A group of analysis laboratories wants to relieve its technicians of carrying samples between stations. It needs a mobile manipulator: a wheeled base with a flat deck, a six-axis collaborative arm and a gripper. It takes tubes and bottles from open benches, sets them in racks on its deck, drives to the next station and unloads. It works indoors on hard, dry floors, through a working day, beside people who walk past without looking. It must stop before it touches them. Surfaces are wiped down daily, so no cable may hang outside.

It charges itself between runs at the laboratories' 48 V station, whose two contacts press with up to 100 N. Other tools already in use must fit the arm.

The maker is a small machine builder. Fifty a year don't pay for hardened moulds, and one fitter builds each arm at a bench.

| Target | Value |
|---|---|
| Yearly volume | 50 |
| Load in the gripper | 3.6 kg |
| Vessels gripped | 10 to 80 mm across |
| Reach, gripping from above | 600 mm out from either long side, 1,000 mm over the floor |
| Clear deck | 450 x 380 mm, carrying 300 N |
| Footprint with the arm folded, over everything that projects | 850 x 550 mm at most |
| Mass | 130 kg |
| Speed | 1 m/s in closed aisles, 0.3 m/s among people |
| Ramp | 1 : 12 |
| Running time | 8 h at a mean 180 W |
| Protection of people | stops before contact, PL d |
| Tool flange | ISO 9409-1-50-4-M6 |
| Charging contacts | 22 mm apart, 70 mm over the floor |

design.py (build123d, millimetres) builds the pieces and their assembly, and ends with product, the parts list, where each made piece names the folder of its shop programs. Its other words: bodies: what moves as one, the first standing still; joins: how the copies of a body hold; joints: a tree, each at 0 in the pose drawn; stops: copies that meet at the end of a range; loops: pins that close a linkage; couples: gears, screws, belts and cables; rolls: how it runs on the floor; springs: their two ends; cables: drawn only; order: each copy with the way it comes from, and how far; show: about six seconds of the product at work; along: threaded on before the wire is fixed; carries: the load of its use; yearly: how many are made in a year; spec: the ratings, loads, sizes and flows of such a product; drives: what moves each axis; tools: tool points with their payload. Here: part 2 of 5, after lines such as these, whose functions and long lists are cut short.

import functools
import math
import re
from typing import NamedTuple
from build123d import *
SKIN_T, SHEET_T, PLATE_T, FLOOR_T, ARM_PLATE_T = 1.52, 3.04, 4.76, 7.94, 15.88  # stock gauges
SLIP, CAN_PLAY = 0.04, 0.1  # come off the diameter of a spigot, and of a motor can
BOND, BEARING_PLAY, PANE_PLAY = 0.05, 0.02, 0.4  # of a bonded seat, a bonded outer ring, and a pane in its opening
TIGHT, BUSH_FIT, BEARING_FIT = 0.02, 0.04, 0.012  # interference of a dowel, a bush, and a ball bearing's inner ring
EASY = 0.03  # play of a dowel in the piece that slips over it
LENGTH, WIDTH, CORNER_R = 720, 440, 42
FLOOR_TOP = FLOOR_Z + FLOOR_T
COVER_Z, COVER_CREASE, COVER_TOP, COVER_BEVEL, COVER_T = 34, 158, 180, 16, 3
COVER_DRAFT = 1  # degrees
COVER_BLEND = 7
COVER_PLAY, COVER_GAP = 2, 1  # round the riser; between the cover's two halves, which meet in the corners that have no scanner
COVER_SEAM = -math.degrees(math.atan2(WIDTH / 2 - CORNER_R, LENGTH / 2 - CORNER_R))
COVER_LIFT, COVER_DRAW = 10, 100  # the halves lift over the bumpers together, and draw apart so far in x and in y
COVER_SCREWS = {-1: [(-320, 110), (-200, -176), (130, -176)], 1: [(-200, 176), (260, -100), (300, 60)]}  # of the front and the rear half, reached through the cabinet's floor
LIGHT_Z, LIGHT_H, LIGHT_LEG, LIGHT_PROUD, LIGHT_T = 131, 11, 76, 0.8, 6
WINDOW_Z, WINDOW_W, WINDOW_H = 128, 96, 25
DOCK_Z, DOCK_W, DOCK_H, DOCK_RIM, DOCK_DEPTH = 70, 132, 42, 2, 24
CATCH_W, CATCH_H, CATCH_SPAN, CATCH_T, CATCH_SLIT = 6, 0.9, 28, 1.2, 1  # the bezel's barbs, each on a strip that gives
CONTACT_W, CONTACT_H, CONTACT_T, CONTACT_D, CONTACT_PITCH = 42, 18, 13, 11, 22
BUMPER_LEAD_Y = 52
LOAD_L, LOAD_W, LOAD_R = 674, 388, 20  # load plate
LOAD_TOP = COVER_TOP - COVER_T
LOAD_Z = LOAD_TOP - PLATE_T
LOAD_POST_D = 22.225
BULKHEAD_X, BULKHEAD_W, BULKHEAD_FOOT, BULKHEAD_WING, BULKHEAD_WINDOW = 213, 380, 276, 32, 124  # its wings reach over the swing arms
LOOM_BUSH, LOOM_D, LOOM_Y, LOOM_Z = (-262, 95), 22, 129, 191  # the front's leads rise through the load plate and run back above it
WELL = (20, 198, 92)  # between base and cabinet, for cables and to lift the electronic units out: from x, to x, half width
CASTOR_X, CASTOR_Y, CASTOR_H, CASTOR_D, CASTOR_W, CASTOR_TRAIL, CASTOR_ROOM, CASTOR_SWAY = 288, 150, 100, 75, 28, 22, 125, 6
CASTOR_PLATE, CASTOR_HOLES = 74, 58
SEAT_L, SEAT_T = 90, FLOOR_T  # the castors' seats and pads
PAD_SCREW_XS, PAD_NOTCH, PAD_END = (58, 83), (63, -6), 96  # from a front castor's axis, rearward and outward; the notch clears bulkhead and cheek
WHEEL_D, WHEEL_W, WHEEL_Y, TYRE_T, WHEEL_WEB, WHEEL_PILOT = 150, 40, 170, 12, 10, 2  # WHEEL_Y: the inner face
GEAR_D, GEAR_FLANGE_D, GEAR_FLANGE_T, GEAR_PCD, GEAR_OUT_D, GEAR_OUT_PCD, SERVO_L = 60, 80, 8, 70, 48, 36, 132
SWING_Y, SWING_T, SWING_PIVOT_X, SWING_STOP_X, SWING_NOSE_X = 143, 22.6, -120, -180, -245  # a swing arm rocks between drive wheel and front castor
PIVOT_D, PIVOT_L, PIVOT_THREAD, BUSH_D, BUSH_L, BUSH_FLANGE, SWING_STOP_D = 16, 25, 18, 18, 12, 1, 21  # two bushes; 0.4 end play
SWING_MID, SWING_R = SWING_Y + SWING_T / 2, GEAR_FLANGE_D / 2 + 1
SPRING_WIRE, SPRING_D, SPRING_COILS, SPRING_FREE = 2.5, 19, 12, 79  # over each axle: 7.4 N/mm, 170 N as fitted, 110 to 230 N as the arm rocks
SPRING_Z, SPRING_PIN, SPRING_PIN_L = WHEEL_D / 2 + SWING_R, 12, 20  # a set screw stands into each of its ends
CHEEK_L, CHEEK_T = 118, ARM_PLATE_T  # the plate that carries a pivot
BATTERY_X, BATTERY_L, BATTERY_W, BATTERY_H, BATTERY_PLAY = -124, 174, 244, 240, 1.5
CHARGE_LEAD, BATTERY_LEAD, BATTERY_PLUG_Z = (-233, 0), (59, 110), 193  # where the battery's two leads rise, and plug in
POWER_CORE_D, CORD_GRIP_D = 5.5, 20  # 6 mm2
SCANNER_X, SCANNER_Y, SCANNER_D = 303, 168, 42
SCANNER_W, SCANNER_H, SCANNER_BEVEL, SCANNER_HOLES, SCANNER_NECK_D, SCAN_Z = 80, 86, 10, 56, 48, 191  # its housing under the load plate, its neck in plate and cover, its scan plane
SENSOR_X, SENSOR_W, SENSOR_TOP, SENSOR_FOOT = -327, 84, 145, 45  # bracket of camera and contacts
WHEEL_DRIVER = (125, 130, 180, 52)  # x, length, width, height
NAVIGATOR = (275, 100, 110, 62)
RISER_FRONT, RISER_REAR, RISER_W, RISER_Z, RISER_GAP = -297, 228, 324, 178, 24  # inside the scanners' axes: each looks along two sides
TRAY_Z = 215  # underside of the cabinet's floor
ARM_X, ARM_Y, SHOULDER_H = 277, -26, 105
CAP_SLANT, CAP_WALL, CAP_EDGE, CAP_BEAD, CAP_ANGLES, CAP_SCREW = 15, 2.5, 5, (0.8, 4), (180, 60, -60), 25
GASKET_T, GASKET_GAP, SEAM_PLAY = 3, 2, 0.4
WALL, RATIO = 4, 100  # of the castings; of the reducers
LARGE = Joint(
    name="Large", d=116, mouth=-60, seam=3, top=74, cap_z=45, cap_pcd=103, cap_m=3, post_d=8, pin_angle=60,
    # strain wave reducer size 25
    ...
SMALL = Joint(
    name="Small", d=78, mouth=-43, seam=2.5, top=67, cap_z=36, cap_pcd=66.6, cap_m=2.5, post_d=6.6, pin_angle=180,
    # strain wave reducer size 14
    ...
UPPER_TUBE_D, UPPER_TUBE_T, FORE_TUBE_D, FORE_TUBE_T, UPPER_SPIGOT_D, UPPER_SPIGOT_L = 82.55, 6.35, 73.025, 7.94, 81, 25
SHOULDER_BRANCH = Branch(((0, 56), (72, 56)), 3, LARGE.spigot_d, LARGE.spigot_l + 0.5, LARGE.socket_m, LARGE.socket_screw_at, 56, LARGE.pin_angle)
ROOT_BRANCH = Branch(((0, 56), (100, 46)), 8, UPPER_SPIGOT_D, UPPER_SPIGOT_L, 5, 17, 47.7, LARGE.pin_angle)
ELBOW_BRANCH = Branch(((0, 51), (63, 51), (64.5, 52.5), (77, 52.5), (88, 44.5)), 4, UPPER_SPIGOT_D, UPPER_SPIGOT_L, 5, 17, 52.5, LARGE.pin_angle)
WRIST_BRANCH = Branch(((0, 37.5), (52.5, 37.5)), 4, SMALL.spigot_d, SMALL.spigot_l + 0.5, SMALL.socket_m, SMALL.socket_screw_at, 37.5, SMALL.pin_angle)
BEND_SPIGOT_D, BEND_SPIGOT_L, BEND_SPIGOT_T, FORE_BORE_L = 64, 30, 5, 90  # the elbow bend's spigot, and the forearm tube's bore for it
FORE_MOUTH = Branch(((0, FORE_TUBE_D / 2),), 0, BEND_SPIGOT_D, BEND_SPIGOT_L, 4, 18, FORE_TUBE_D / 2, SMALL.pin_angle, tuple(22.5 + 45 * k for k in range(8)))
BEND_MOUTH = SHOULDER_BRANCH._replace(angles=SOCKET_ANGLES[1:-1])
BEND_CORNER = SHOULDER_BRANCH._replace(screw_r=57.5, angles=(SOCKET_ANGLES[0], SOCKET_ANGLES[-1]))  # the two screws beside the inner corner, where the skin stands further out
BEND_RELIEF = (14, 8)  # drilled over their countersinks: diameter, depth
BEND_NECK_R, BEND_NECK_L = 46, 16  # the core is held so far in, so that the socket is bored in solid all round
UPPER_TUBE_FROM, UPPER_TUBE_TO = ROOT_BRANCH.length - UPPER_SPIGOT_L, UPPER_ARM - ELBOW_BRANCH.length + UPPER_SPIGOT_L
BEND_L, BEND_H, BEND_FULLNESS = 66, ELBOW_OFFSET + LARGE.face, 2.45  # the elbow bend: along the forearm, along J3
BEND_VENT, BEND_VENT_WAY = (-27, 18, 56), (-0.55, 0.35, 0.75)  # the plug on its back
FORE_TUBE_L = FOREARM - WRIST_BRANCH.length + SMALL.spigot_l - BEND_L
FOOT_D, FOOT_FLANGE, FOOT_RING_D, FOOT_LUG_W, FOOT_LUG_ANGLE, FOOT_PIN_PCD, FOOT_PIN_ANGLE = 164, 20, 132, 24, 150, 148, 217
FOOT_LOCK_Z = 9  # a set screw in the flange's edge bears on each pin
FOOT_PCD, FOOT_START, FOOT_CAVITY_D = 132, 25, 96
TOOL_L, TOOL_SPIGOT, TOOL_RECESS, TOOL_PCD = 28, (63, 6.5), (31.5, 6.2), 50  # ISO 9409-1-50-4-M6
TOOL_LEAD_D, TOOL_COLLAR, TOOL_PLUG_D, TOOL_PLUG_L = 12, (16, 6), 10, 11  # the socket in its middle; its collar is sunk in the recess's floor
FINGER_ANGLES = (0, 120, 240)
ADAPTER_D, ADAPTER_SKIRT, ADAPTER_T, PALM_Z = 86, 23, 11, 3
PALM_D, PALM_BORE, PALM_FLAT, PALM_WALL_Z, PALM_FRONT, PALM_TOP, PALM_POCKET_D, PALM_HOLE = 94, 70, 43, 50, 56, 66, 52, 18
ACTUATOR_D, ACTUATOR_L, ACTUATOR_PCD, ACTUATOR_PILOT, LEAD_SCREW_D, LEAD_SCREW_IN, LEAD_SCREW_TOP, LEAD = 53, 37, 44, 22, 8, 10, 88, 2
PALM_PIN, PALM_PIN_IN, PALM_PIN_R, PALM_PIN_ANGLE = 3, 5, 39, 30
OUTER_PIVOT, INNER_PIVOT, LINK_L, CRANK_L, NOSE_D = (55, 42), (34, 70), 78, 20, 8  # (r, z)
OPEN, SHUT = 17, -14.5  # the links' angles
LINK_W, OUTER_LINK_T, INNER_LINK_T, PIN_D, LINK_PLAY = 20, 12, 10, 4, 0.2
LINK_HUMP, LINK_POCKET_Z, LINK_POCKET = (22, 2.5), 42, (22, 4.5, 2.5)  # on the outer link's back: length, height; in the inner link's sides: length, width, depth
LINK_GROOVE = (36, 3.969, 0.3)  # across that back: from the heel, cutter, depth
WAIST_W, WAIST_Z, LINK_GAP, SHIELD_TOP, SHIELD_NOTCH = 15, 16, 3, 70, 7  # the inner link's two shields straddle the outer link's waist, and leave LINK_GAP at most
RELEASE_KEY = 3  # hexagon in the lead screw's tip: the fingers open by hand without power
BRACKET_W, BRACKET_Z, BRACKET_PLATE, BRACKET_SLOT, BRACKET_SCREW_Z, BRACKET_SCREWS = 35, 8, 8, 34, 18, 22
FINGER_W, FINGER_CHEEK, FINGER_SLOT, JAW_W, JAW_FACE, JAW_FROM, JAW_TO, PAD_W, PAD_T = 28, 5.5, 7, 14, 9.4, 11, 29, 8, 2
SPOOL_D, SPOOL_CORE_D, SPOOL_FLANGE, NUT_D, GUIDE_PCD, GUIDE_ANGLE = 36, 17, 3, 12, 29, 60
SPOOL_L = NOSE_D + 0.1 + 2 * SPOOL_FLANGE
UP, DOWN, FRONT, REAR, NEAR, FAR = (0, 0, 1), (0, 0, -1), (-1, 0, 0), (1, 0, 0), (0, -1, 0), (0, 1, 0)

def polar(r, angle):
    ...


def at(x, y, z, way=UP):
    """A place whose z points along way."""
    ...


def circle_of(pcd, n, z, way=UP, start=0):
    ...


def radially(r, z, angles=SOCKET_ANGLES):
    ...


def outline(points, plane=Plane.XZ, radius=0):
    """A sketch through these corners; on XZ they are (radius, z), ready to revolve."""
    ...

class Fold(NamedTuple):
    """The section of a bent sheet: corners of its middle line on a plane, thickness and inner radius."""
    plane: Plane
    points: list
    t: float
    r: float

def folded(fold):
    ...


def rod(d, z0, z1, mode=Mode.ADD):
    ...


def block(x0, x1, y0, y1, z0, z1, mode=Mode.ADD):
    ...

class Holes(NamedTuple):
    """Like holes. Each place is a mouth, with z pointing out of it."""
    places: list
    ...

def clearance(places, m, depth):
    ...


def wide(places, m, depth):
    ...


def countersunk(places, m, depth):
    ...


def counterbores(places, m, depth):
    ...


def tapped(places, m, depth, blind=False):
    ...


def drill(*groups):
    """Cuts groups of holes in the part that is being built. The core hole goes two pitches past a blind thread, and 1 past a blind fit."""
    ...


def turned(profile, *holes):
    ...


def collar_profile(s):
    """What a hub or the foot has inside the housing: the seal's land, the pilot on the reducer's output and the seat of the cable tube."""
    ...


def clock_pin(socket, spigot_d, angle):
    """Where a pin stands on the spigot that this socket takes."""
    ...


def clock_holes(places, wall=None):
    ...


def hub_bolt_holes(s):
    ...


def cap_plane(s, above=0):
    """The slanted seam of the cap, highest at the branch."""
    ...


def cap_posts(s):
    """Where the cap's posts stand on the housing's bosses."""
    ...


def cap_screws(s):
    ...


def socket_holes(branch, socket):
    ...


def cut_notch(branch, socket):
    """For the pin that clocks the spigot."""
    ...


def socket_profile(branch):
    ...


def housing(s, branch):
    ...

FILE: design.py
def make_shoulder_housing():
    return housing(LARGE, SHOULDER_BRANCH)


def make_root_housing():
    return housing(LARGE, ROOT_BRANCH)


def make_elbow_housing():
    return housing(LARGE, ELBOW_BRANCH)


def make_wrist_housing():
    return housing(SMALL, WRIST_BRANCH)


def make_cap(s):
    r, (proud, bead_h), inner = s.d / 2, CAP_BEAD, s.d / 2 - CAP_WALL
    with BuildPart() as bead:
        rod(s.d + 2 * proud, 0, s.top)
        split(bisect_by=cap_plane(s, GASKET_GAP + bead_h), keep=Keep.BOTTOM)
    with BuildPart() as room:
        revolve(outline([(0, 0), (inner, 0), (inner, s.top - CAP_WALL, CAP_EDGE - 1), (0, s.top - CAP_WALL)]), Axis.Z)
        with Locations(*[Pos(*polar(s.cap_pcd / 2, angle)) * Rot(0, 0, angle) for angle in CAP_ANGLES]):  # the posts run up into the roof: each screw's well is closed all round
            rod(s.post_d, s.top - CAP_EDGE - 1, s.top, Mode.SUBTRACT)
    with BuildPart() as cap:
        revolve(outline([(0, 0), (r, 0), (r, s.top, CAP_EDGE), (0, s.top)]), Axis.Z)
        fillet(cap.edges().filter_by(GeomType.CIRCLE).filter_by_position(Axis.Z, 1, s.top + 1), 3)
        add(bead.part)
        add(room.part, mode=Mode.SUBTRACT)
        split(bisect_by=cap_plane(s, GASKET_GAP), keep=Keep.TOP)
        for post, head, angle in zip(cap_posts(s), cap_screws(s), CAP_ANGLES):
            with Locations(Pos(post.position) * Rot(0, 0, angle)):
                rod(s.post_d, 0, s.top - CAP_EDGE - post.position.Z)
                block(0, inner - s.cap_pcd / 2 + 0.5, -1.5, 1.5, 7, s.top - CAP_EDGE - post.position.Z)  # web to the wall
            drill(counterbores([head * Pos(0, 0, s.top)], s.cap_m, s.top), clearance([head], s.cap_m, s.top))
    return cap.part


def make_gasket(s):
    stretch = 1 / math.cos(math.radians(CAP_SLANT))
    with BuildPart() as gasket:
        with BuildSketch():
            Ellipse(s.d / 2 * stretch, s.d / 2)
            Ellipse((s.d / 2 - WALL + 0.5) * stretch, s.d / 2 - WALL + 0.5, mode=Mode.SUBTRACT)
            with Locations(*[(p.position.X * stretch, p.position.Y) for p in cap_posts(s)]):
                Circle(s.post_d / 2 + 0.5, mode=Mode.SUBTRACT)
        extrude(amount=GASKET_T)
    return gasket.part


BEND_HUB_SOCKET = Rot(180, 0, 0)
BEND_END = Location(Plane((BEND_L, 0, BEND_H), x_dir=UP, z_dir=REAR))  # the shoulder of its spigot, where the forearm tube begins
FORE_SOCKET = Rot(180, 0, 0)


def bend_sections(walls=(0,) * 9):
    """Ellipses that fan about the inner corner of the elbow bend, from the J3 hub to the forearm tube."""
    big, small, sections = SHOULDER_BRANCH.screw_r, WRIST_BRANCH.screw_r, []
    for k, wall in enumerate(walls):
        part = k / (len(walls) - 1)
        c, s = polar(1, 90 * part)
        full = (abs(c) ** BEND_FULLNESS + s ** BEND_FULLNESS) ** (-1 / BEND_FULLNESS)
        ramp = min(max((part - 0.2) / 0.65, 0), 1)
        inner = Vector(BEND_L - (BEND_L - big) * c, 0, (BEND_H - small) * s)
        outer = Vector(BEND_L - (BEND_L + big) * c * full, 0, (BEND_H + small) * s * full)
        across, half = inner - outer, big + (small - big) * ramp ** 2 * (3 - 2 * ramp)
        with BuildSketch(Plane((inner + outer) / 2, x_dir=across, z_dir=across.cross(Vector(FAR)))) as section:
            with BuildLine():
                for side in (1, -1):
                    points = [(side * x * (across.length / 2 - wall), side * y * (half - wall)) for x, y in (polar(1, a) for a in range(0, 181, 15))]
                    Spline(*points, tangents=[(0, side), (0, -side)])
            make_face()
        sections.append(section.sketch)
    return sections


BEND_WALLS = (8.5, 7, 4.5, 4.5, 4.5, 4.5, 4.5, 7, 11)  # thick at socket and spigot
BEND_SPIGOT = [(BEND_SPIGOT_D / 2 - BEND_SPIGOT_T, 0), ((BEND_SPIGOT_D - BOND) / 2, 0), ((BEND_SPIGOT_D - BOND) / 2, BEND_SPIGOT_L, 0.5), (BEND_SPIGOT_D / 2 - BEND_SPIGOT_T, BEND_SPIGOT_L)]
BEND_PIN, BEND_PLUG = clock_pin(BEND_END * FORE_SOCKET, BEND_SPIGOT_D, FORE_MOUTH.pin_angle), at(*BEND_VENT, BEND_VENT_WAY)
BEND_SINKS = socket_holes(BEND_CORNER, BEND_HUB_SOCKET)
BEND_FLARE = (BEND_RELIEF[0] - BEND_SINKS.sink) / 2
BEND_HOLES = [socket_holes(BEND_MOUTH, BEND_HUB_SOCKET), Holes([p * Pos(0, 0, BEND_FLARE + BEND_RELIEF[1]) for p in BEND_SINKS.places], *BEND_RELIEF, blind=True),
              BEND_SINKS._replace(flare=BEND_FLARE), clock_holes([BEND_PIN], BEND_SPIGOT_T + 0.5),
              tapped([BEND_PLUG], 5, 6), tapped([BEND_END * p for p in radially(BEND_SPIGOT_D / 2, FORE_MOUTH.screw_at, FORE_MOUTH.angles)], FORE_MOUTH.screw_m, BEND_SPIGOT_T + 0.5)]


def bend_room():
    """The cored hollow, less a collar round the socket."""
    with BuildPart() as room:
        loft(bend_sections(BEND_WALLS))
        revolve(outline([(BEND_NECK_R, -1), (2 * BEND_L, -1), (2 * BEND_L, BEND_NECK_L + 1), (BEND_NECK_R + 3, BEND_NECK_L + 1), (BEND_NECK_R, BEND_NECK_L - 2)]), Axis.Z, mode=Mode.SUBTRACT)
    return room.part


def make_elbow_bend():
    with BuildPart() as bend:
        loft(bend_sections())
        add(bend_room(), mode=Mode.SUBTRACT)
        revolve(outline(socket_profile(BEND_MOUTH), Plane(BEND_HUB_SOCKET * Rot(90, 0, 0))), Axis(BEND_HUB_SOCKET), mode=Mode.SUBTRACT)
        revolve(outline(BEND_SPIGOT, Plane(BEND_END * Rot(90, 0, 0))), Axis(BEND_END))
        cut_notch(BEND_MOUTH, BEND_HUB_SOCKET)
        drill(*BEND_HOLES)
    return bend.part


def tube_end(d, wall, steps):
    """The turned end of a link tube, from the bore outward; steps: (diameter, length) from the tip."""
    end = [(d / 2 - wall, 0)]
    for k, (step_d, step_l) in enumerate(steps):
        z = end[-1][1]
        end += [(step_d / 2, z, 0.6) if k == 0 else (step_d / 2, z), (step_d / 2, z + step_l)]
    return end + [(d / 2, end[-1][1])]


def far_end(end, length):
    return [(p[0], length - p[1], *p[2:]) for p in end[::-1]]


def spigot_holes(wall, *ends):
    """Threads and pin holes for the (branch, socket) at a tube's ends."""
    threads = [socket * p for branch, socket in ends for p in radially(branch.socket_d / 2, -branch.screw_at, branch.angles)]
    return [tapped(threads, ends[0][0].screw_m, wall), clock_holes([clock_pin(socket, branch.socket_d, branch.pin_angle) for branch, socket in ends], wall)]


UPPER_TUBE_L = UPPER_TUBE_TO - UPPER_TUBE_FROM
UPPER_END = tube_end(UPPER_TUBE_D, UPPER_TUBE_T, [(UPPER_SPIGOT_D - SLIP, UPPER_SPIGOT_L + 0.3)])
UPPER_TUBE_PROFILE = UPPER_END + far_end(UPPER_END, UPPER_TUBE_L)
UPPER_TUBE_HOLES = spigot_holes(UPPER_TUBE_T, (ROOT_BRANCH, Pos(0, 0, UPPER_SPIGOT_L)), (ELBOW_BRANCH, Pos(0, 0, UPPER_TUBE_L - UPPER_SPIGOT_L) * Rot(180, 0, 0)))
FORE_TUBE_PROFILE = [(BEND_SPIGOT_D / 2, 0, 0.5), (SMALL.collar_d / 2, 0, 0.3), (SMALL.collar_d / 2, SMALL.seam), (FORE_TUBE_D / 2, SMALL.seam),
                     *far_end(tube_end(FORE_TUBE_D, FORE_TUBE_T, [(SMALL.spigot_d - SLIP, SMALL.spigot_l), (SMALL.collar_d, SMALL.seam)]), FORE_TUBE_L),
                     (FORE_TUBE_D / 2 - FORE_TUBE_T, FORE_BORE_L + 4), (BEND_SPIGOT_D / 2, FORE_BORE_L)]
FORE_TUBE_HOLES = [*spigot_holes(FORE_TUBE_T, (WRIST_BRANCH, Pos(0, 0, FORE_TUBE_L - SMALL.spigot_l) * Rot(180, 0, 0))), socket_holes(FORE_MOUTH, FORE_SOCKET)]


def make_upper_tube():
    return turned(UPPER_TUBE_PROFILE, *UPPER_TUBE_HOLES)


def make_forearm_tube():
    with BuildPart() as tube:
        revolve(outline(FORE_TUBE_PROFILE), Axis.Z)
        cut_notch(FORE_MOUTH, FORE_SOCKET)
        drill(*FORE_TUBE_HOLES)
    return tube.part


FOOT_FLANGE_Z = FOOT_FLANGE - SHOULDER_H
FOOT_PROFILE = [(FOOT_CAVITY_D / 2, LARGE.hub_face), (FOOT_CAVITY_D / 2, -SHOULDER_H, 0.5), (FOOT_D / 2, -SHOULDER_H, 0.5), (FOOT_D / 2, FOOT_FLANGE_Z - 1),
                (FOOT_D / 2 - 1, FOOT_FLANGE_Z), (FOOT_RING_D / 2, LARGE.face - 2), (FOOT_RING_D / 2 - 2, LARGE.face), (LARGE.collar_d / 2, LARGE.face), *collar_profile(LARGE)]
FOOT_LUG_SEAT = 21  # above the deck


def foot_screws(z, way):
    return circle_of(FOOT_PCD, 4, z, way, FOOT_START)


def foot_lugs(z, way=UP):
    return circle_of(FOOT_PIN_PCD, 2, z, way, FOOT_LUG_ANGLE)


def foot_pins(z, way=UP):
    return circle_of(FOOT_PIN_PCD, 2, z, way, FOOT_PIN_ANGLE)


def foot_locks(z):
    return radially(FOOT_D / 2, z + FOOT_LOCK_Z, (FOOT_PIN_ANGLE, FOOT_PIN_ANGLE + 180))


FOOT_LOCK_HOLES = tapped(foot_locks(-SHOULDER_H), 4, 6)
FOOT_HOLES_BELOW = [*hub_bolt_holes(LARGE), tapped(foot_screws(-SHOULDER_H, DOWN), 8, 13.6, True), Holes(foot_pins(-SHOULDER_H, DOWN), 6.1, FOOT_FLANGE, "ream")]
FOOT_HOLES_ABOVE = [counterbores(foot_lugs(LARGE.face), 6, SHOULDER_H + LARGE.face - FOOT_LUG_SEAT), clearance(foot_lugs(FOOT_LUG_SEAT - SHOULDER_H), 6, FOOT_LUG_SEAT)]


def make_foot():
    with BuildPart() as foot:
        revolve(outline(FOOT_PROFILE), Axis.Z)
        with BuildSketch(Plane.XY.offset(FOOT_FLANGE_Z)) as waist:  # of the turned cone, two lugs are left
            Circle(FOOT_D)
            Circle(FOOT_RING_D / 2, mode=Mode.SUBTRACT)
            Rectangle(1.5 * FOOT_D, FOOT_LUG_W, rotation=FOOT_LUG_ANGLE, mode=Mode.SUBTRACT)
            fillet([v for v in waist.vertices() if math.hypot(v.X, v.Y) < FOOT_D / 2], 5)
        extrude(amount=SHOULDER_H, mode=Mode.SUBTRACT)
        drill(*FOOT_HOLES_BELOW, *FOOT_HOLES_ABOVE, FOOT_LOCK_HOLES)
    return foot.part


def tool_screws(z):
    return circle_of(TOOL_PCD, 4, z, UP, 45)

TOOL_PROFILE = [(SMALL.spigot_d / 2, 0, 0.5), (WRIST_BRANCH.screw_r, 0, 0.3), (WRIST_BRANCH.screw_r, TOOL_L - TOOL_SPIGOT[1], 1), ((TOOL_SPIGOT[0] - SLIP) / 2, TOOL_L - TOOL_SPIGOT[1]),
                ((TOOL_SPIGOT[0] - SLIP) / 2, TOOL_L, 1), (TOOL_RECESS[0] / 2, TOOL_L, 1), (TOOL_RECESS[0] / 2, TOOL_L - TOOL_RECESS[1]), ((TOOL_COLLAR[0] + BOND) / 2, TOOL_L - TOOL_RECESS[1]),
                ((TOOL_COLLAR[0] + BOND) / 2, TOOL_L - TOOL_RECESS[1] - TOOL_COLLAR[1]), (TOOL_LEAD_D / 2, TOOL_L - TOOL_RECESS[1] - TOOL_COLLAR[1]),
                (TOOL_LEAD_D / 2, WRIST_BRANCH.socket_l), (SMALL.spigot_d / 2, WRIST_BRANCH.socket_l)]
TOOL_FACE_HOLES = [tapped(tool_screws(TOOL_L), 6, TOOL_L - WRIST_BRANCH.socket_l), Holes([at(TOOL_PCD / 2, 0, TOOL_L)], 6.03, TOOL_L - WRIST_BRANCH.socket_l, "ream")]
TOOL_SOCKET_HOLES = socket_holes(WRIST_BRANCH, Rot(180, 0, 0))


def make_tool_flange():
    with BuildPart() as flange:
        revolve(outline(TOOL_PROFILE), Axis.Z)
        cut_notch(WRIST_BRANCH, Rot(180, 0, 0))
        drill(*TOOL_FACE_HOLES, TOOL_SOCKET_HOLES)
    return flange.part


def make_tool_socket():
    """Ends the arm's harness. Its contacts are rings, so the gripper's plug mates as the palm is pushed on."""
    top, r, bore, collar = TOOL_L - TOOL_RECESS[1], (TOOL_LEAD_D - BOND) / 2, TOOL_PLUG_D / 2 + 0.1, TOOL_COLLAR[0] / 2
    seat = top - TOOL_COLLAR[1]
    return turned([(0, WRIST_BRANCH.socket_l), (r, WRIST_BRANCH.socket_l, 0.3), (r, seat), (collar, seat), (collar, top), (bore, top, 0.8), (bore, TOOL_L - TOOL_PLUG_L), (0, TOOL_L - TOOL_PLUG_L)])


# ================================================================ gripper
def palm_screws(r):
    return radially(r, (PALM_Z + ADAPTER_T) / 2, [a + 60 for a in FINGER_ANGLES])


def bracket_screws(r):
    return [at(r, y, BRACKET_SCREW_Z, REAR) for y in (-BRACKET_SCREWS / 2, BRACKET_SCREWS / 2)]


def actuator_screws(z):
    return circle_of(ACTUATOR_PCD, 4, z, UP, 15)


def palm_pin(way):
    return at(*polar(PALM_PIN_R, PALM_PIN_ANGLE), PALM_Z, way)


def guide_rods(z):
    return circle_of(GUIDE_PCD, 3, z, UP, GUIDE_ANGLE)


ADAPTER_PROFILE = [(TOOL_RECESS[0] / 2, 0), (TOOL_SPIGOT[0] / 2, 0), (TOOL_SPIGOT[0] / 2, -5, 0.5), (WRIST_BRANCH.screw_r + 0.5, -5), (WRIST_BRANCH.screw_r + 0.5, -ADAPTER_SKIRT, 0.5),
                   (ADAPTER_D / 2, -ADAPTER_SKIRT, 1.5), (ADAPTER_D / 2, PALM_Z), ((PALM_BORE - SLIP) / 2, PALM_Z), ((PALM_BORE - SLIP) / 2, ADAPTER_T, 0.6), (TOOL_RECESS[0] / 2, ADAPTER_T)]
ADAPTER_FACE_HOLES = [counterbores(tool_screws(ADAPTER_T), 6, 6.3), clearance(tool_screws(ADAPTER_T), 6, ADAPTER_T), Holes([at(TOOL_PCD / 2, 0, ADAPTER_T)], 6 - TIGHT, ADAPTER_T, "ream")]
ADAPTER_PALM_HOLES = [tapped(palm_screws(PALM_BORE / 2), 3, 5.5, True), Holes([palm_pin(UP)], PALM_PIN - TIGHT, PALM_PIN_IN, "ream", True)]
PALM_PROFILE = [(PALM_BORE / 2, PALM_Z, 0.5), (PALM_D / 2, PALM_Z, 3), (PALM_D / 2, PALM_TOP, 3), (PALM_POCKET_D / 2, PALM_TOP), (PALM_POCKET_D / 2, PALM_FRONT),
                (PALM_HOLE / 2, PALM_FRONT), (PALM_HOLE / 2, PALM_WALL_Z + 2.2), ((ACTUATOR_PILOT + BOND) / 2, PALM_WALL_Z + 2.2), ((ACTUATOR_PILOT + BOND) / 2, PALM_WALL_Z, 0.5), (PALM_BORE / 2, PALM_WALL_Z)]
PALM_FRONT_HOLES = [counterbores(actuator_screws(PALM_FRONT), 3, 3.2), clearance(actuator_screws(PALM_FRONT), 3, PALM_FRONT - PALM_WALL_Z),
                    Holes(guide_rods(PALM_FRONT), PIN_D - TIGHT, PALM_FRONT - PALM_WALL_Z, "ream")]
PALM_SIDE_HOLES = [countersunk(palm_screws(PALM_D / 2), 3, (PALM_D - PALM_BORE) / 2 + 0.5), Holes([palm_pin(DOWN)], PALM_PIN + EASY, PALM_PIN_IN + 0.5, "ream", True),
                   tapped([Rot(0, 0, a) * p for a in FINGER_ANGLES for p in bracket_screws(PALM_FLAT)], 4, 11)]
ACTUATOR_THREADS = tapped(actuator_screws(PALM_WALL_Z), 3, 4.5)


def make_gripper_adapter():
    return turned(ADAPTER_PROFILE, *ADAPTER_FACE_HOLES, *ADAPTER_PALM_HOLES)


def make_palm():
    with BuildPart() as palm:
        revolve(outline(PALM_PROFILE), Axis.Z)
        with PolarLocations(0, 3):  # a flat and a slot for each bracket
            block(PALM_FLAT, PALM_D, -PALM_D / 2, PALM_D / 2, 0, PALM_TOP, Mode.SUBTRACT)
            block(0, PALM_D, -BRACKET_W / 2 - 0.1, BRACKET_W / 2 + 0.1, PALM_FRONT, PALM_TOP, Mode.SUBTRACT)
        drill(*PALM_FRONT_HOLES, *PALM_SIDE_HOLES)
    return palm.part


def make_gripper_motor():
    """Flat servo motor with gearbox and driver; its plug stands on its back and reaches through the adapter."""
    r, back, pilot, bore, plug = ACTUATOR_D / 2, PALM_WALL_Z - ACTUATOR_L, ACTUATOR_PILOT / 2, LEAD_SCREW_D / 2 + 0.1, TOOL_PLUG_D / 2
    return turned([(0, -TOOL_PLUG_L), (plug, -TOOL_PLUG_L, 0.8), (plug, 0.5), (8, 0.5), (8, back), (r, back, 1.5), (r, PALM_WALL_Z, 0.5), (pilot, PALM_WALL_Z),
                   (pilot, PALM_WALL_Z + 2, 0.3), (bore, PALM_WALL_Z + 2), (bore, PALM_WALL_Z - LEAD_SCREW_IN - 0.2), (0, PALM_WALL_Z - LEAD_SCREW_IN - 0.2)], ACTUATOR_THREADS)


def make_lead_screw():
    with BuildPart() as screw:
        revolve(outline([(0, PALM_WALL_Z - LEAD_SCREW_IN), (LEAD_SCREW_D / 2, PALM_WALL_Z - LEAD_SCREW_IN), (LEAD_SCREW_D / 2, LEAD_SCREW_TOP, 0.8), (0, LEAD_SCREW_TOP)]), Axis.Z)
        with BuildSketch(Plane.XY.offset(LEAD_SCREW_TOP)):
            RegularPolygon(RELEASE_KEY / 2, 6, major_radius=False)
        extrude(amount=-RELEASE_KEY, mode=Mode.SUBTRACT)
    return screw.part


def make_lead_nut():
    bore, r, half = LEAD_SCREW_D / 2 + 0.05, (NUT_D + TIGHT) / 2, SPOOL_L / 2
    return turned([(bore, -half), (r, -half, 0.4), (r, half), (8, half), (8, half + 2), (bore, half + 2)])


SPOOL_PROFILE = [(NUT_D / 2, -SPOOL_L / 2, 0.4), (SPOOL_D / 2, -SPOOL_L / 2, 0.3), (SPOOL_D / 2, SPOOL_FLANGE - SPOOL_L / 2), (SPOOL_CORE_D / 2, SPOOL_FLANGE - SPOOL_L / 2),
                 (SPOOL_CORE_D / 2, SPOOL_L / 2 - SPOOL_FLANGE), (SPOOL_D / 2, SPOOL_L / 2 - SPOOL_FLANGE), (SPOOL_D / 2, SPOOL_L / 2, 0.3), (NUT_D / 2, SPOOL_L / 2, 0.4)]
SPOOL_GUIDE = Holes(guide_rods(SPOOL_L / 2), PIN_D + 0.1, SPOOL_L, "ream")


def make_spool():
    """Moves the three cranks; three rods keep their side loads off the lead screw."""
    return turned(SPOOL_PROFILE, SPOOL_GUIDE)


def pin_holes(spots, width, d):
    """Pivots across a piece that is drawn on XZ."""
    return Holes([at(r, -width / 2, z, NEAR) for r, z in spots], d, width, "ream")


KNUCKLE = (OUTER_PIVOT[0] - INNER_PIVOT[0], OUTER_PIVOT[1] - INNER_PIVOT[1])  # from the inner pin to the outer
BRACKET_PINS = pin_holes([OUTER_PIVOT, INNER_PIVOT], BRACKET_W, PIN_D - TIGHT)
BRACKET_HOLES = [counterbores(bracket_screws(PALM_FLAT + BRACKET_PLATE), 4, 4), clearance(bracket_screws(PALM_FLAT + BRACKET_PLATE), 4, BRACKET_PLATE)]
LINK_PINS = pin_holes([(0, 0), (0, LINK_L)], LINK_W, PIN_D + 0.1)
FINGER_PINS = pin_holes([(0, 0), KNUCKLE], FINGER_W, PIN_D - TIGHT)
FINGER_HOLE = Holes([at(2, -FINGER_W / 2, (JAW_FROM + JAW_TO) / 2 - 3, NEAR)], 4, FINGER_W)
SLOT_W, CHANNEL_W = LINK_W + LINK_PLAY, WAIST_W + 2 * LINK_PLAY


def outer_tip(angle):
    """The outer link's far pin, seen from the inner link."""
    across, along, _ = Vector(*KNUCKLE).rotate(Axis.Z, angle)
    return across, LINK_L + along


SHIELD_X = round(outer_tip(OPEN)[0] - OUTER_LINK_T / 2 - LINK_GAP, 1)


def make_bracket():
    (outer_r, outer_z), (inner_r, inner_z), back = OUTER_PIVOT, INNER_PIVOT, PALM_FLAT + BRACKET_PLATE
    with BuildPart() as bracket:
        with BuildSketch(Plane.XZ) as side:
            hollows = [(back, outer_z - 15), (PALM_FLAT, PALM_FRONT + 5)]
            Polygon((PALM_FLAT, BRACKET_Z), (back, BRACKET_Z), hollows[0], (outer_r + 6, outer_z - 6), (outer_r + 6, outer_z + 8), (inner_r + 9, inner_z + 7),
                    (inner_r - 7, inner_z + 7), (inner_r - 7, PALM_FRONT + 5), hollows[1], align=None)
            fillet([v for v in side.vertices() if (round(v.X), round(v.Y)) not in hollows], 2.5)
            fillet([v for v in side.vertices() if (round(v.X), round(v.Y)) in hollows], 5)
        extrude(amount=BRACKET_W / 2, both=True)
        block(0, PALM_D, -SLOT_W / 2, SLOT_W / 2, BRACKET_SLOT, PALM_D, Mode.SUBTRACT)
        drill(BRACKET_PINS, *BRACKET_HOLES)
    return bracket.part


def make_outer_link():
    (hump_l, hump_h), (groove_z, groove_d, groove), back = LINK_HUMP, LINK_GROOVE, OUTER_LINK_T / 2
    with BuildPart() as link:
        with BuildSketch(Plane.XZ) as side:
            with Locations((0, LINK_L / 2)):
                SlotCenterToCenter(LINK_L, OUTER_LINK_T, rotation=90)
            Polygon((0, 0), polar(back, -45), (back + hump_h, back + hump_h - back * math.sqrt(2)), (back + hump_h, hump_l - 2 * hump_h), (back, hump_l), (0, hump_l), align=None)
            fillet(side.vertices().sort_by_distance((back, hump_l))[0], 7)
            with Locations((back - groove + groove_d / 2, groove_z)):
                Circle(groove_d / 2, mode=Mode.SUBTRACT)
        extrude(amount=LINK_W / 2, both=True)
        with GridLocations(0, WAIST_W + LINK_W, 1, 2):
            block(-LINK_W, LINK_W, -LINK_W / 2, LINK_W / 2, WAIST_Z, 2 * LINK_L, Mode.SUBTRACT)
        drill(LINK_PINS)
    return link.part


def make_inner_link():
    """Its shields close the gap to the outer link, in which a finger could be crushed."""
    side_x = INNER_LINK_T / 2
    with BuildPart() as link:
        with BuildSketch(Plane.XZ) as side:
            with Locations((0, LINK_L / 2)):
                SlotCenterToCenter(LINK_L, INNER_LINK_T, rotation=90)
            with Locations((-CRANK_L / 2, 0)):  # the crank, whose nose runs in the spool
                Rectangle(CRANK_L, 5)
            with Locations((-CRANK_L, 0)):
                Circle(NOSE_D / 2)
            fillet([v for v in side.vertices() if abs(abs(v.Y) - 2.5) < 0.01], 3.3)
            Polygon((0, -side_x), (SHIELD_X, -side_x), (SHIELD_X, SHIELD_TOP), (0, SHIELD_TOP), align=None)
            fillet([v for v in side.vertices() if v.X > SHIELD_X - 1 or abs(v.Y - SHIELD_TOP) < 0.01], 3.3)
            SlotCenterPoint(outer_tip(0), outer_tip(SHUT), SHIELD_NOTCH, mode=Mode.SUBTRACT)  # for that pin
        extrude(amount=LINK_W / 2, both=True)
        block(side_x, LINK_L, -CHANNEL_W / 2, CHANNEL_W / 2, -LINK_L, LINK_L, Mode.SUBTRACT)
        with BuildSketch(Plane.XZ.offset(LINK_W / 2), Plane.XZ.offset(LINK_POCKET[2] - LINK_W / 2)):
            with Locations((0, LINK_POCKET_Z)):
                SlotOverall(*LINK_POCKET[:2], rotation=90)
        extrude(amount=-LINK_POCKET[2], mode=Mode.SUBTRACT)
        drill(LINK_PINS)
    return link.part


def make_finger():
    (knuckle_r, knuckle_z), cheek = KNUCKLE, FINGER_CHEEK
    with BuildPart() as finger:
        with BuildSketch(Plane.XZ) as side:
            Polygon((-cheek, -4), (knuckle_r - 6, knuckle_z - 7), (knuckle_r + 7, knuckle_z - 7), (knuckle_r + 7, knuckle_z + 12), (14, 14), (0, JAW_TO),
                    (-JAW_FACE, JAW_TO), (-JAW_FACE, JAW_FROM), (-cheek, JAW_FROM - 4), align=None)
            fillet(side.vertices().sort_by_distance((-cheek, JAW_FROM - 4))[0], 7)
            fillet([v for v in side.vertices() if v.X > -cheek / 2 or v.Y < 0], 2)
        extrude(amount=FINGER_W / 2, both=True)
        with GridLocations(0, FINGER_W, 1, 2):  # the jaw is narrow, so that the three close on a thin tube
            block(-PALM_D, -cheek, (JAW_W - FINGER_W) / 2, (FINGER_W - JAW_W) / 2, 0, JAW_TO, Mode.SUBTRACT)
        block(-PALM_D, PALM_D, -SLOT_W / 2, SLOT_W / 2, -PALM_D, FINGER_SLOT, Mode.SUBTRACT)
        drill(FINGER_PINS, FINGER_HOLE)
    return finger.part


def make_pad():
    with BuildPart() as pad:
        with BuildSketch():
            RectangleRounded(JAW_TO - JAW_FROM - 2, PAD_W, 1)
        extrude(amount=PAD_T)
    return pad.part


CORNERS = [(sx, sy) for sx in (-1, 1) for sy in (-1, 1)]
SCANNERS = [(-SCANNER_X, -SCANNER_Y), (SCANNER_X, SCANNER_Y)]
CHEEK_Y = SWING_Y - BUSH_FLANGE - CHEEK_T  # inner face
BAY_H = LOAD_Z - FLOOR_TOP
SENSOR_SCREWS = [(SENSOR_X + SENSOR_FOOT - 14, y) for y in (-25, 25)]
LOOM_BUSHES = [CHARGE_LEAD, *((LOOM_BUSH[0], side * LOOM_BUSH[1]) for side in (-1, 1))]


def on_plate(spots, z, way=UP):
    return [at(x, y, z, way) for x, y in spots]


def unit_screws(unit):
    """Two screws from below, on a diagonal of an electronic unit."""
    x, length, width, _ = unit
    return [(x + side * (length / 2 - 15), side * (width / 2 - 15)) for side in (-1, 1)]


def scanner_place(x, y, z=0):
    """x points to the scanner's blind back, which faces the riser's corner."""
    return Pos(x, y, z) * Rot(0, 0, 45 if x < 0 else 225)


def scanner_screws(place=Location()):
    return [place * Pos(SCANNER_HOLES / 2, side * SCANNER_HOLES / 2) for side in (-1, 1)]


def window(x0, x1, half_width, radius=10):
    with Locations(((x0 + x1) / 2, 0)):
        RectangleRounded(x1 - x0, 2 * half_width, radius, mode=Mode.SUBTRACT)


FLOOR_SCREWS = SENSOR_SCREWS + unit_screws(WHEEL_DRIVER) + unit_screws(NAVIGATOR)
FLOOR_HOLES = [countersunk(on_plate(FLOOR_SCREWS, 0, DOWN), 4, FLOOR_T)]


def make_chassis_floor():
    with BuildPart() as floor:
        with BuildSketch():
            RectangleRounded(LENGTH, WIDTH, CORNER_R)
            with Locations((CASTOR_X, -CASTOR_Y), (CASTOR_X, CASTOR_Y)):
                Circle(CASTOR_ROOM / 2, mode=Mode.SUBTRACT)
            with Locations((-CASTOR_X, -CASTOR_Y), (-CASTOR_X, CASTOR_Y)):
                SlotCenterToCenter(CASTOR_SWAY, CASTOR_ROOM, mode=Mode.SUBTRACT)
            inner, outer = SWING_Y - GEAR_FLANGE_T - 5, WHEEL_Y + WHEEL_W + 3
            with GridLocations(0, inner + outer, 1, 2):
                RectangleRounded(WHEEL_D + 14, outer - inner, 4, mode=Mode.SUBTRACT)
            with Locations((-LENGTH / 2, BUMPER_LEAD_Y), (LENGTH / 2, -BUMPER_LEAD_Y)):
                SlotOverall(56, 10, mode=Mode.SUBTRACT)  # for the bumpers' leads
        extrude(amount=FLOOR_T)
        drill(*FLOOR_HOLES)
    return floor.part


def make_bulkhead():
    """Drawn flat: x across the base, y up from the chassis floor."""
    with BuildPart() as bulkhead:
        with BuildSketch() as plan:
            Rectangle(BULKHEAD_FOOT, BAY_H, align=(Align.CENTER, Align.MIN))
            with Locations((0, BAY_H)):
                Rectangle(BULKHEAD_W, BULKHEAD_WING, align=(Align.CENTER, Align.MAX))
            fillet([v for v in plan.vertices() if abs(v.X) < BULKHEAD_W / 2 - 1 and v.Y > 1], 4)
            with Locations((0, BAY_H / 2)):
                RectangleRounded(BULKHEAD_WINDOW, BAY_H - 44, 6, mode=Mode.SUBTRACT)
        extrude(amount=PLATE_T)
    return bulkhead.part


def snap_bush(hole, bore, t, head):
    """Snaps into a plate of thickness t, whose face is z = 0."""
    r = hole / 2 - 0.15
    with BuildPart() as bush:
        revolve(outline([(bore / 2, -t - 2.5), (r, -t - 2.5, 0.4), (r, 0), (r + 2, 0), (r + 2, head), (bore / 2, head, 0.8)]), Axis.Z)
        with PolarLocations(r, 2):  # catches
            block(-0.6, 0.6, -2, 2, -t - 1.6, -t - 0.1)
    return bush.part


def make_loom_bush():
    return snap_bush(LOOM_D, LOOM_D - 3, PLATE_T, 1.5)


def make_cord_grip():
    return snap_bush(CORD_GRIP_D, 2 * POWER_CORE_D + 0.5, SHEET_T, 18)


def castor_screws(z):
    return on_plate([(sx * CASTOR_HOLES / 2, sy * CASTOR_HOLES / 2) for sx, sy in CORNERS], z, DOWN)


SEAT_LEG = -(CASTOR_ROOM + SEAT_T) / 2 - 4
SEAT_FOLD = Fold(Plane.YZ, [(SEAT_LEG, FLOOR_TOP - CASTOR_H), (SEAT_LEG, SEAT_T / 2), (CASTOR_PLATE / 2 + 6, SEAT_T / 2)], SEAT_T, 12)
SEAT_THREADS = tapped(castor_screws(0), 6, SEAT_T)


def make_castor_seat():
    """For a rear castor. Its origin is the middle of the castor's plate; its leg stands inboard, at -y."""
    with BuildPart() as seat:
        extrude(folded(SEAT_FOLD), SEAT_L / 2, both=True)
        drill(SEAT_THREADS)
    return seat.part


PAD_HOLES = [SEAT_THREADS, clearance(on_plate([(x, SWING_MID - CASTOR_Y) for x in PAD_SCREW_XS], 0, DOWN), 8, SEAT_T)]


def make_castor_pad():
    """Lies on the nose of a swing arm, and carries a front castor under the scanner's housing; the left one is turned over."""
    half = CASTOR_PLATE / 2 + 1
    with BuildPart() as pad:
        extrude(outline([(-half, -half), (PAD_NOTCH[0], -half), PAD_NOTCH, (PAD_END, PAD_NOTCH[1]), (PAD_END, half), (-half, half)], Plane.XY, 6), SEAT_T, UP)
        drill(*PAD_HOLES)
    return pad.part


CHEEK_THREADS = [tapped([at(SWING_PIVOT_X, WHEEL_D / 2 - FLOOR_TOP, CHEEK_T)], 12, CHEEK_T), tapped([at(SWING_STOP_X, WHEEL_D / 2 - FLOOR_TOP, CHEEK_T)], 8, CHEEK_T)]


def make_pivot_cheek():
    """Drawn flat: x along the base, y up from the chassis floor."""
    with BuildPart() as cheek:
        extrude(outline([(-BULKHEAD_X, 0), (CHEEK_L - BULKHEAD_X, 0), (CHEEK_L - BULKHEAD_X, BAY_H / 2 - 5), (-BULKHEAD_X, BAY_H - 40)], Plane.XY), CHEEK_T, UP)
        drill(*CHEEK_THREADS)
    return cheek.part


SCANNER_SCREWS = [tuple(p.position)[:2] for x, y in SCANNERS for p in scanner_screws(scanner_place(x, y))]
LOAD_HOLES = [tapped(on_plate(COVER_SCREWS[-1] + COVER_SCREWS[1], PLATE_T), 4, PLATE_T), countersunk(on_plate(SCANNER_SCREWS, PLATE_T), 4, PLATE_T),
              tapped(on_plate([(0, -SWING_MID), (0, SWING_MID)], PLATE_T), SPRING_PIN, PLATE_T)]


def make_load_plate():
    with BuildPart() as plate:
        with BuildSketch():
            RectangleRounded(LOAD_L, LOAD_W, LOAD_R)
            window(BATTERY_X - BATTERY_L / 2 - BATTERY_PLAY, BATTERY_X + BATTERY_L / 2 + BATTERY_PLAY, BATTERY_W / 2 + BATTERY_PLAY, 3)
            window(-WELL[0], *WELL[1:])  # further forward, for the levers of the wheels' brakes
            with Locations(*LOOM_BUSHES):
                Circle(LOOM_D / 2, mode=Mode.SUBTRACT)
            for x, y in SCANNERS:  # a scanner slides out to the side
                SlotCenterPoint((x, math.copysign(LOAD_W / 2, y)), (x, y), SCANNER_NECK_D + 0.6, mode=Mode.SUBTRACT)
        extrude(amount=PLATE_T)
        drill(*LOAD_HOLES)
    return plate.part


LOAD_POST_PROFILE = [(0, 0), (LOAD_POST_D / 2, 0, 1), (LOAD_POST_D / 2, TRAY_Z - LOAD_TOP, 1), (0, TRAY_Z - LOAD_TOP)]
LOAD_POST_THREAD = tapped([at(0, 0, TRAY_Z - LOAD_TOP)], 8, 16, True)


def make_load_post():
    return turned(LOAD_POST_PROFILE, LOAD_POST_THREAD)


def camera_screws(x):
    return [at(x, y, WINDOW_Z, REAR) for y in (-22.5, 22.5)]


def contact_screws(x):
    return [at(x, y, DOCK_Z, REAR) for y in (-15, 15)]


SENSOR_FOLD = Fold(Plane.XZ, [(SENSOR_X + SENSOR_FOOT, FLOOR_TOP + PLATE_T / 2), (SENSOR_X + PLATE_T / 2, FLOOR_TOP + PLATE_T / 2), (SENSOR_X + PLATE_T / 2, SENSOR_TOP)], PLATE_T, 5)
SENSOR_UNIT_SCREWS = camera_screws(SENSOR_X + PLATE_T) + contact_screws(SENSOR_X + PLATE_T)
SENSOR_HOLES = [tapped(on_plate(SENSOR_SCREWS, FLOOR_TOP, DOWN), 4, PLATE_T), clearance(SENSOR_UNIT_SCREWS, 3, PLATE_T), Holes([at(SENSOR_X + PLATE_T, 0, DOCK_Z, REAR)], 16, PLATE_T)]


def make_sensor_bracket():
    with BuildPart() as bracket:
        extrude(folded(SENSOR_FOLD), SENSOR_W / 2, both=True)
        drill(*SENSOR_HOLES)
    return bracket.part


# ================================================================ wheel drives: z along the axle, outward from the swing arm's inner face
def gear_screws(z):
    return circle_of(GEAR_PCD, 4, z, UP, 45)


def wheel_screws(z):
    return circle_of(GEAR_OUT_PCD, 6, z)


WHEEL_Z = WHEEL_Y - SWING_Y
GEAR_FACE = WHEEL_Z + WHEEL_PILOT
GEAR_THREADS, GEAR_FLANGE_THREADS = tapped(wheel_screws(GEAR_FACE), 5, 10), tapped(gear_screws(0), 4, GEAR_FLANGE_T)
SWING_FACE_HOLES = [clearance(gear_screws(SWING_T), 4, SWING_T), Holes([at(SWING_PIVOT_X, 0, SWING_T)], BUSH_D, SWING_T, "ream"), Holes([at(SWING_STOP_X, 0, SWING_T)], SWING_STOP_D, SWING_T)]
NOSE_Z = CASTOR_H - WHEEL_D / 2  # its top, above the axle
SWING_NOSE_THREADS = tapped([at(x - CASTOR_X, NOSE_Z, SWING_T / 2, FAR) for x in PAD_SCREW_XS], 8, 15, True)
SWING_SPRING_THREAD = tapped([at(0, SWING_R, SWING_T / 2, FAR)], SPRING_PIN, SWING_R - GEAR_D / 2 + 0.7)
WHEEL_PROFILE = [(8, WHEEL_PILOT), ((GEAR_OUT_D + SLIP) / 2, WHEEL_PILOT), ((GEAR_OUT_D + SLIP) / 2, 0, 0.4), (WHEEL_D / 2 - TYRE_T, 0, 1), (WHEEL_D / 2 - TYRE_T, WHEEL_W, 1),
                 (WHEEL_D / 2 - TYRE_T - 6, WHEEL_W, 1), (WHEEL_D / 2 - TYRE_T - 6, WHEEL_WEB), (8, WHEEL_WEB)]
WHEEL_HOLES = clearance(wheel_screws(WHEEL_WEB), 5, WHEEL_WEB)


def make_swing_arm():
    """Shares its pivot's load between drive wheel and front castor; its spring moves more of it to the wheel, and keeps that on the floor."""
    r = SWING_R
    with BuildPart() as arm:
        extrude(outline([(r, -22), (r, 22), (22, r), (-22, r), (SWING_PIVOT_X, NOSE_Z), (SWING_NOSE_X, NOSE_Z), (SWING_NOSE_X, 0),
                         (SWING_STOP_X - 12, -20), (SWING_PIVOT_X, -22), (-22, -r), (22, -r)], Plane.XY, 9), SWING_T, UP)
        rod(GEAR_D + 0.1, 0, SWING_T, Mode.SUBTRACT)
        drill(*SWING_FACE_HOLES, SWING_NOSE_THREADS, SWING_SPRING_THREAD)
    return arm.part


def make_wheel_spring():
    with BuildPart() as spring:
        rod(SPRING_D, 0, LOAD_Z - SPRING_Z)
        rod(SPRING_D - 2 * SPRING_WIRE, 0, LOAD_Z - SPRING_Z, Mode.SUBTRACT)
    return spring.part


def make_wheel_servo():
    with BuildPart() as servo:
        block(-GEAR_D / 2, GEAR_D / 2, -GEAR_D / 2, GEAR_D / 2, -SERVO_L, -42)
        chamfer(servo.edges().filter_by(Axis.Z), 6)
        block(-10, 10, 0, GEAR_D / 2 + 7, -94, -70)  # connector
        block(-3, 3, 0, GEAR_D / 2 + 40, 6 - SERVO_L, 16 - SERVO_L)  # the brake's release lever, with its knob
        with Locations((0, GEAR_D / 2 + 40, 11 - SERVO_L)):
            Sphere(8)
        rod(GEAR_D, -42, SWING_T + 1)
        rod(GEAR_FLANGE_D, -GEAR_FLANGE_T, 0)
        rod(GEAR_OUT_D + 0.4, 5, SWING_T + 1, Mode.SUBTRACT)
        drill(GEAR_FLANGE_THREADS)
    return servo.part


def make_wheel_servo_output():
    return turned([(0, 5.2), (GEAR_OUT_D / 2, 5.2), (GEAR_OUT_D / 2, GEAR_FACE, 0.5), (0, GEAR_FACE)], GEAR_THREADS)


def make_wheel_hub():
    return turned(WHEEL_PROFILE, WHEEL_HOLES)


def make_tyre():
    with BuildPart() as tyre:
        rod(WHEEL_D, 0, WHEEL_W)
        fillet(tyre.edges().filter_by(GeomType.CIRCLE), 4)
        rod(WHEEL_D - 2 * TYRE_T + BOND, 0, WHEEL_W, Mode.SUBTRACT)
    return tyre.part


def make_pivot_bush():
    bore, r, flange, end = PIVOT_D / 2 + 0.03, (BUSH_D + BUSH_FIT) / 2, BUSH_D / 2 + 3, BUSH_L - BUSH_FLANGE
    return turned([(bore, -BUSH_FLANGE), (flange, -BUSH_FLANGE), (flange, 0), (r, 0), (r, end, 0.4), (bore, end)])


def make_pivot_bolt():
    with BuildPart() as bolt:
        revolve(outline([(0, -PIVOT_THREAD), (6, -PIVOT_THREAD, 1), (6, 0), (PIVOT_D / 2, 0), (PIVOT_D / 2, PIVOT_L), (12, PIVOT_L), (12, PIVOT_L + 11, 1), (0, PIVOT_L + 11)]), Axis.Z)
        with BuildSketch(Plane.XY.offset(PIVOT_L + 11)):
            RegularPolygon(4, 6, major_radius=False)
        extrude(amount=-6, mode=Mode.SUBTRACT)
    return bolt.part


# ================================================================ castors: the wheel trails at +x
CASTOR_AXLE = at(CASTOR_TRAIL, 0, CASTOR_D / 2 - CASTOR_H, FAR)


def make_castor_plate():
    with BuildPart() as plate:
        with BuildSketch():
            RectangleRounded(CASTOR_PLATE, CASTOR_PLATE, 6)
            with GridLocations(CASTOR_HOLES, CASTOR_HOLES, 2, 2):
                Circle(6.4 / 2, mode=Mode.SUBTRACT)
        extrude(amount=-2.5)
        revolve(outline([(0, -2.5), (18, -2.5), (22, -6.6), (5, -6.6), (5, -14.2), (7.4, -14.2), (4.8, -16.6), (0, -16.6)]), Axis.Z)  # upper race and king pin
    return plate.part

def make_castor_fork():
    side, axle = CASTOR_W / 2 + 3.45, CASTOR_D / 2 - CASTOR_H
    with BuildPart() as fork:
        extrude(folded(Fold(Plane.YZ, [(-side, -CASTOR_H), (-side, -12.75), (side, -12.75), (side, -CASTOR_H)], 2.5, 3)), CASTOR_D, both=True)
        extrude(outline([(-23, -11.5), (23, -11.5), (CASTOR_TRAIL + 11, axle - 2), (CASTOR_TRAIL + 2, axle - 11), (CASTOR_TRAIL - 9, axle - 7), (-23, -20)]), CASTOR_D, both=True, mode=Mode.INTERSECT)
        revolve(outline([(0, -11.5), (23, -11.5), (22, -6.8), (0, -6.8)]), Axis.Z)  # lower race
        rod(10.2, -15, 0, Mode.SUBTRACT)
        with Locations(CASTOR_AXLE):
            Cylinder(4, 2 * side + 5)
    return fork.part


def make_castor_wheel():
    with BuildPart() as wheel:
        Cylinder(CASTOR_D / 2, CASTOR_W)
        fillet(wheel.edges().filter_by(GeomType.CIRCLE), 4)
        with Locations((0, 0, -CASTOR_W / 2), (0, 0, CASTOR_W / 2)):
            Cylinder(CASTOR_D / 3, 10, mode=Mode.SUBTRACT)
        Cylinder(9, CASTOR_W + 4)
        Cylinder(4.1, 2 * CASTOR_W, mode=Mode.SUBTRACT)
    return wheel.part


# ================================================================ the base's cover and what it shows
def cover_inset(z):
    return (z - COVER_Z) * math.tan(math.radians(COVER_DRAFT))


@functools.cache
def cover_body(wall=0.0, bottom=COVER_Z):
    """The drawn shape with its bevel, or what lies so far inside it."""
    crease = cover_inset(COVER_CREASE)
    lean = math.atan2(COVER_BEVEL, COVER_TOP - COVER_CREASE)
    rows = [(bottom, cover_inset(bottom) + wall), (COVER_CREASE - wall * math.tan(lean / 2), crease + wall), (COVER_TOP - wall, crease + COVER_BEVEL + wall * math.tan(math.pi / 4 - lean / 2))]
    with BuildPart() as body:
        for z, inset in rows:
            with BuildSketch(Plane.XY.offset(z)):
                RectangleRounded(LENGTH - 2 * inset, WIDTH - 2 * inset, CORNER_R - inset)
        loft(ruled=True)
        fillet([e for e in body.edges() if e.bounding_box().min.Z > COVER_Z + 20], COVER_BLEND - wall)
    return body.part


def corner_place(sx, sy, z=0):
    """The middle of a corner's radius; x points out through the corner."""
    return Pos(sx * (LENGTH / 2 - CORNER_R), sy * (WIDTH / 2 - CORNER_R), z) * Rot(0, 0, math.degrees(math.atan2(sy, sx)))


def light_slot(play):
    """A corner light, seen along the corner's diagonal."""
    with BuildSketch(Plane.YZ.offset(-20)) as slot:
        SlotOverall(LIGHT_LEG * math.sqrt(2) - play, LIGHT_H - play)
    return slot.sketch


def corner_band(outer, inner):
    """A wall round the corner, between two radii."""
    with BuildSketch(Plane.XY.offset(-LIGHT_H)) as band:
        with Locations((-LIGHT_LEG * math.sqrt(2), 0)):
            RectangleRounded(2 * (LIGHT_LEG + outer), 2 * (LIGHT_LEG + outer), outer, rotation=45)
            RectangleRounded(2 * (LIGHT_LEG + inner), 2 * (LIGHT_LEG + inner), inner, rotation=45, mode=Mode.SUBTRACT)
    return band.sketch


FRONT_PLANE = Plane.YZ.offset(-LENGTH / 2 - 1)
COVER_PLACE = Rot(0, 0, COVER_SEAM)  # both halves are drawn with their seam along x
LIGHT_R = CORNER_R - cover_inset(LIGHT_Z) + LIGHT_PROUD


def cover_holes(side):
    return wide([COVER_PLACE.inverse() * p for p in on_plate(COVER_SCREWS[side], COVER_TOP)], 4, COVER_T)


def cover_opening(side):
    """What is cut from the top of a half, so that it draws off past riser and scanner."""
    (x0, x1), y, away = (RISER_FRONT - COVER_PLAY, RISER_REAR + COVER_PLAY)[::side], side * (RISER_W / 2 + COVER_PLAY), -side * COVER_DRAW
    scanner = (side * SCANNER_X, side * SCANNER_Y)
    with BuildSketch() as opening:
        add(outline([(x1, y), (x0, y), (x0 + away, y + away), (x0 + away, away - y), (x1 + away, away - y), (x1, -y)], Plane.XY, 6))
        SlotCenterPoint((scanner[0] + away / 2, scanner[1] + away / 2), scanner, SCANNER_NECK_D + 1.4)
    return Pos(0, 0, COVER_TOP) * opening.sketch


def front_openings():
    with BuildSketch(FRONT_PLANE) as openings:
        with Locations((0, WINDOW_Z)):
            SlotOverall(WINDOW_W, WINDOW_H)
        with Locations((0, DOCK_Z)):
            RectangleRounded(DOCK_W - 2 * DOCK_RIM, DOCK_H - 2 * DOCK_RIM, 3.5)
    return openings.sketch


def cover_half(side):
    """The front half (-1) takes in the near side, the rear half (1) the far side."""
    with BuildPart() as tub:
        add(cover_body())
        add(cover_body(COVER_T, COVER_Z - 1), mode=Mode.SUBTRACT)
        extrude(cover_opening(side), 2 * COVER_T, DOWN, mode=Mode.SUBTRACT)
        extrude(front_openings(), 10, REAR, mode=Mode.SUBTRACT)
        for sx, sy in CORNERS:
            extrude(corner_place(sx, sy, LIGHT_Z) * light_slot(0), 2 * CORNER_R, mode=Mode.SUBTRACT)
    with BuildPart() as half:
        add(COVER_PLACE.inverse() * tub.part)
        block(-LENGTH, LENGTH, *sorted((side * COVER_GAP / 2, -side * LENGTH)), 0, COVER_TOP + 1, Mode.SUBTRACT)
        drill(cover_holes(side))
    return half.part


def make_base_cover():
    return cover_half(-1)


def make_rear_cover():
    return cover_half(1)


def make_corner_lens():
    with BuildPart() as lens:
        extrude(light_slot(PANE_PLAY), 2 * CORNER_R)
        extrude(corner_band(LIGHT_R, LIGHT_R - LIGHT_T), 2 * LIGHT_H, mode=Mode.INTERSECT)
    return lens.part


def make_light_strip():
    """Bonded to the back of a lens."""
    with BuildPart() as strip:
        block(-20, CORNER_R, -42, 42, -4, 4)
        extrude(corner_band(LIGHT_R - LIGHT_T, LIGHT_R - LIGHT_T - 1.5), 2 * LIGHT_H, mode=Mode.INTERSECT)
    return strip.part


def make_camera_window():
    with BuildPart() as pane:
        with BuildSketch():
            SlotOverall(WINDOW_W - PANE_PLAY, WINDOW_H - PANE_PLAY)
        extrude(amount=COVER_T)
    return pane.part


def make_dock_bezel():
    """The funnel in front of the charging contacts; z points out of the cover."""
    with BuildPart() as bezel:
        with BuildSketch():
            RectangleRounded(DOCK_W, DOCK_H, 4)
        extrude(amount=1.5)
        with BuildSketch():
            RectangleRounded(DOCK_W - 2 * DOCK_RIM - 0.5, DOCK_H - 2 * DOCK_RIM - 0.5, 3.3)
        extrude(amount=-6)
        lip, root = DOCK_W / 2 - DOCK_RIM - 0.25, -COVER_T - 0.35
        for side in (-1, 1):  # catches behind the cover's wall, sloped both ways: it is pulled out before the cover is lifted
            extrude(outline([(side * lip, root), (side * (lip + CATCH_H), root - CATCH_H), (side * lip, -6)]), CATCH_W / 2, both=True)
        for wall, mode in ((2, Mode.ADD), (0, Mode.SUBTRACT)):
            for z, w, h in ((-3, DOCK_W - 12, DOCK_H - 10), (-DOCK_DEPTH - wall, DOCK_W - 36, DOCK_H - 16)):
                with BuildSketch(Plane.XY.offset(z)):
                    RectangleRounded(w + 2 * wall, h + 2 * wall, 2 + wall)
            loft(mode=mode)
        with BuildSketch(Plane.XY.offset(-3)):
            RectangleRounded(DOCK_W - 12, DOCK_H - 10, 2)
        extrude(amount=5, mode=Mode.SUBTRACT)
        Box(CONTACT_W + 1.5, CONTACT_H + 1.5, 3 * DOCK_DEPTH, mode=Mode.SUBTRACT)
        with PolarLocations(lip - CATCH_T, 2):  # two slits free each catch's strip from rim and flange
            block(-CATCH_SLIT, 0, -CATCH_SPAN / 2, CATCH_SPAN / 2, -6, 0, Mode.SUBTRACT)
            block(0, CATCH_T, -CATCH_SPAN / 2, CATCH_SPAN / 2, -CATCH_SLIT, 0, Mode.SUBTRACT)
    return bezel.part


CONTACT_THREADS, CAMERA_THREADS = tapped(contact_screws(SENSOR_X), 3, 6), tapped(camera_screws(SENSOR_X), 3, 6)
CONTACT_STUDS = [at(SENSOR_X - CONTACT_T, y, DOCK_Z, FRONT) for y in (-CONTACT_PITCH / 2, CONTACT_PITCH / 2)]
SCANNER_THREADS = tapped(scanner_screws(), 4, 10)
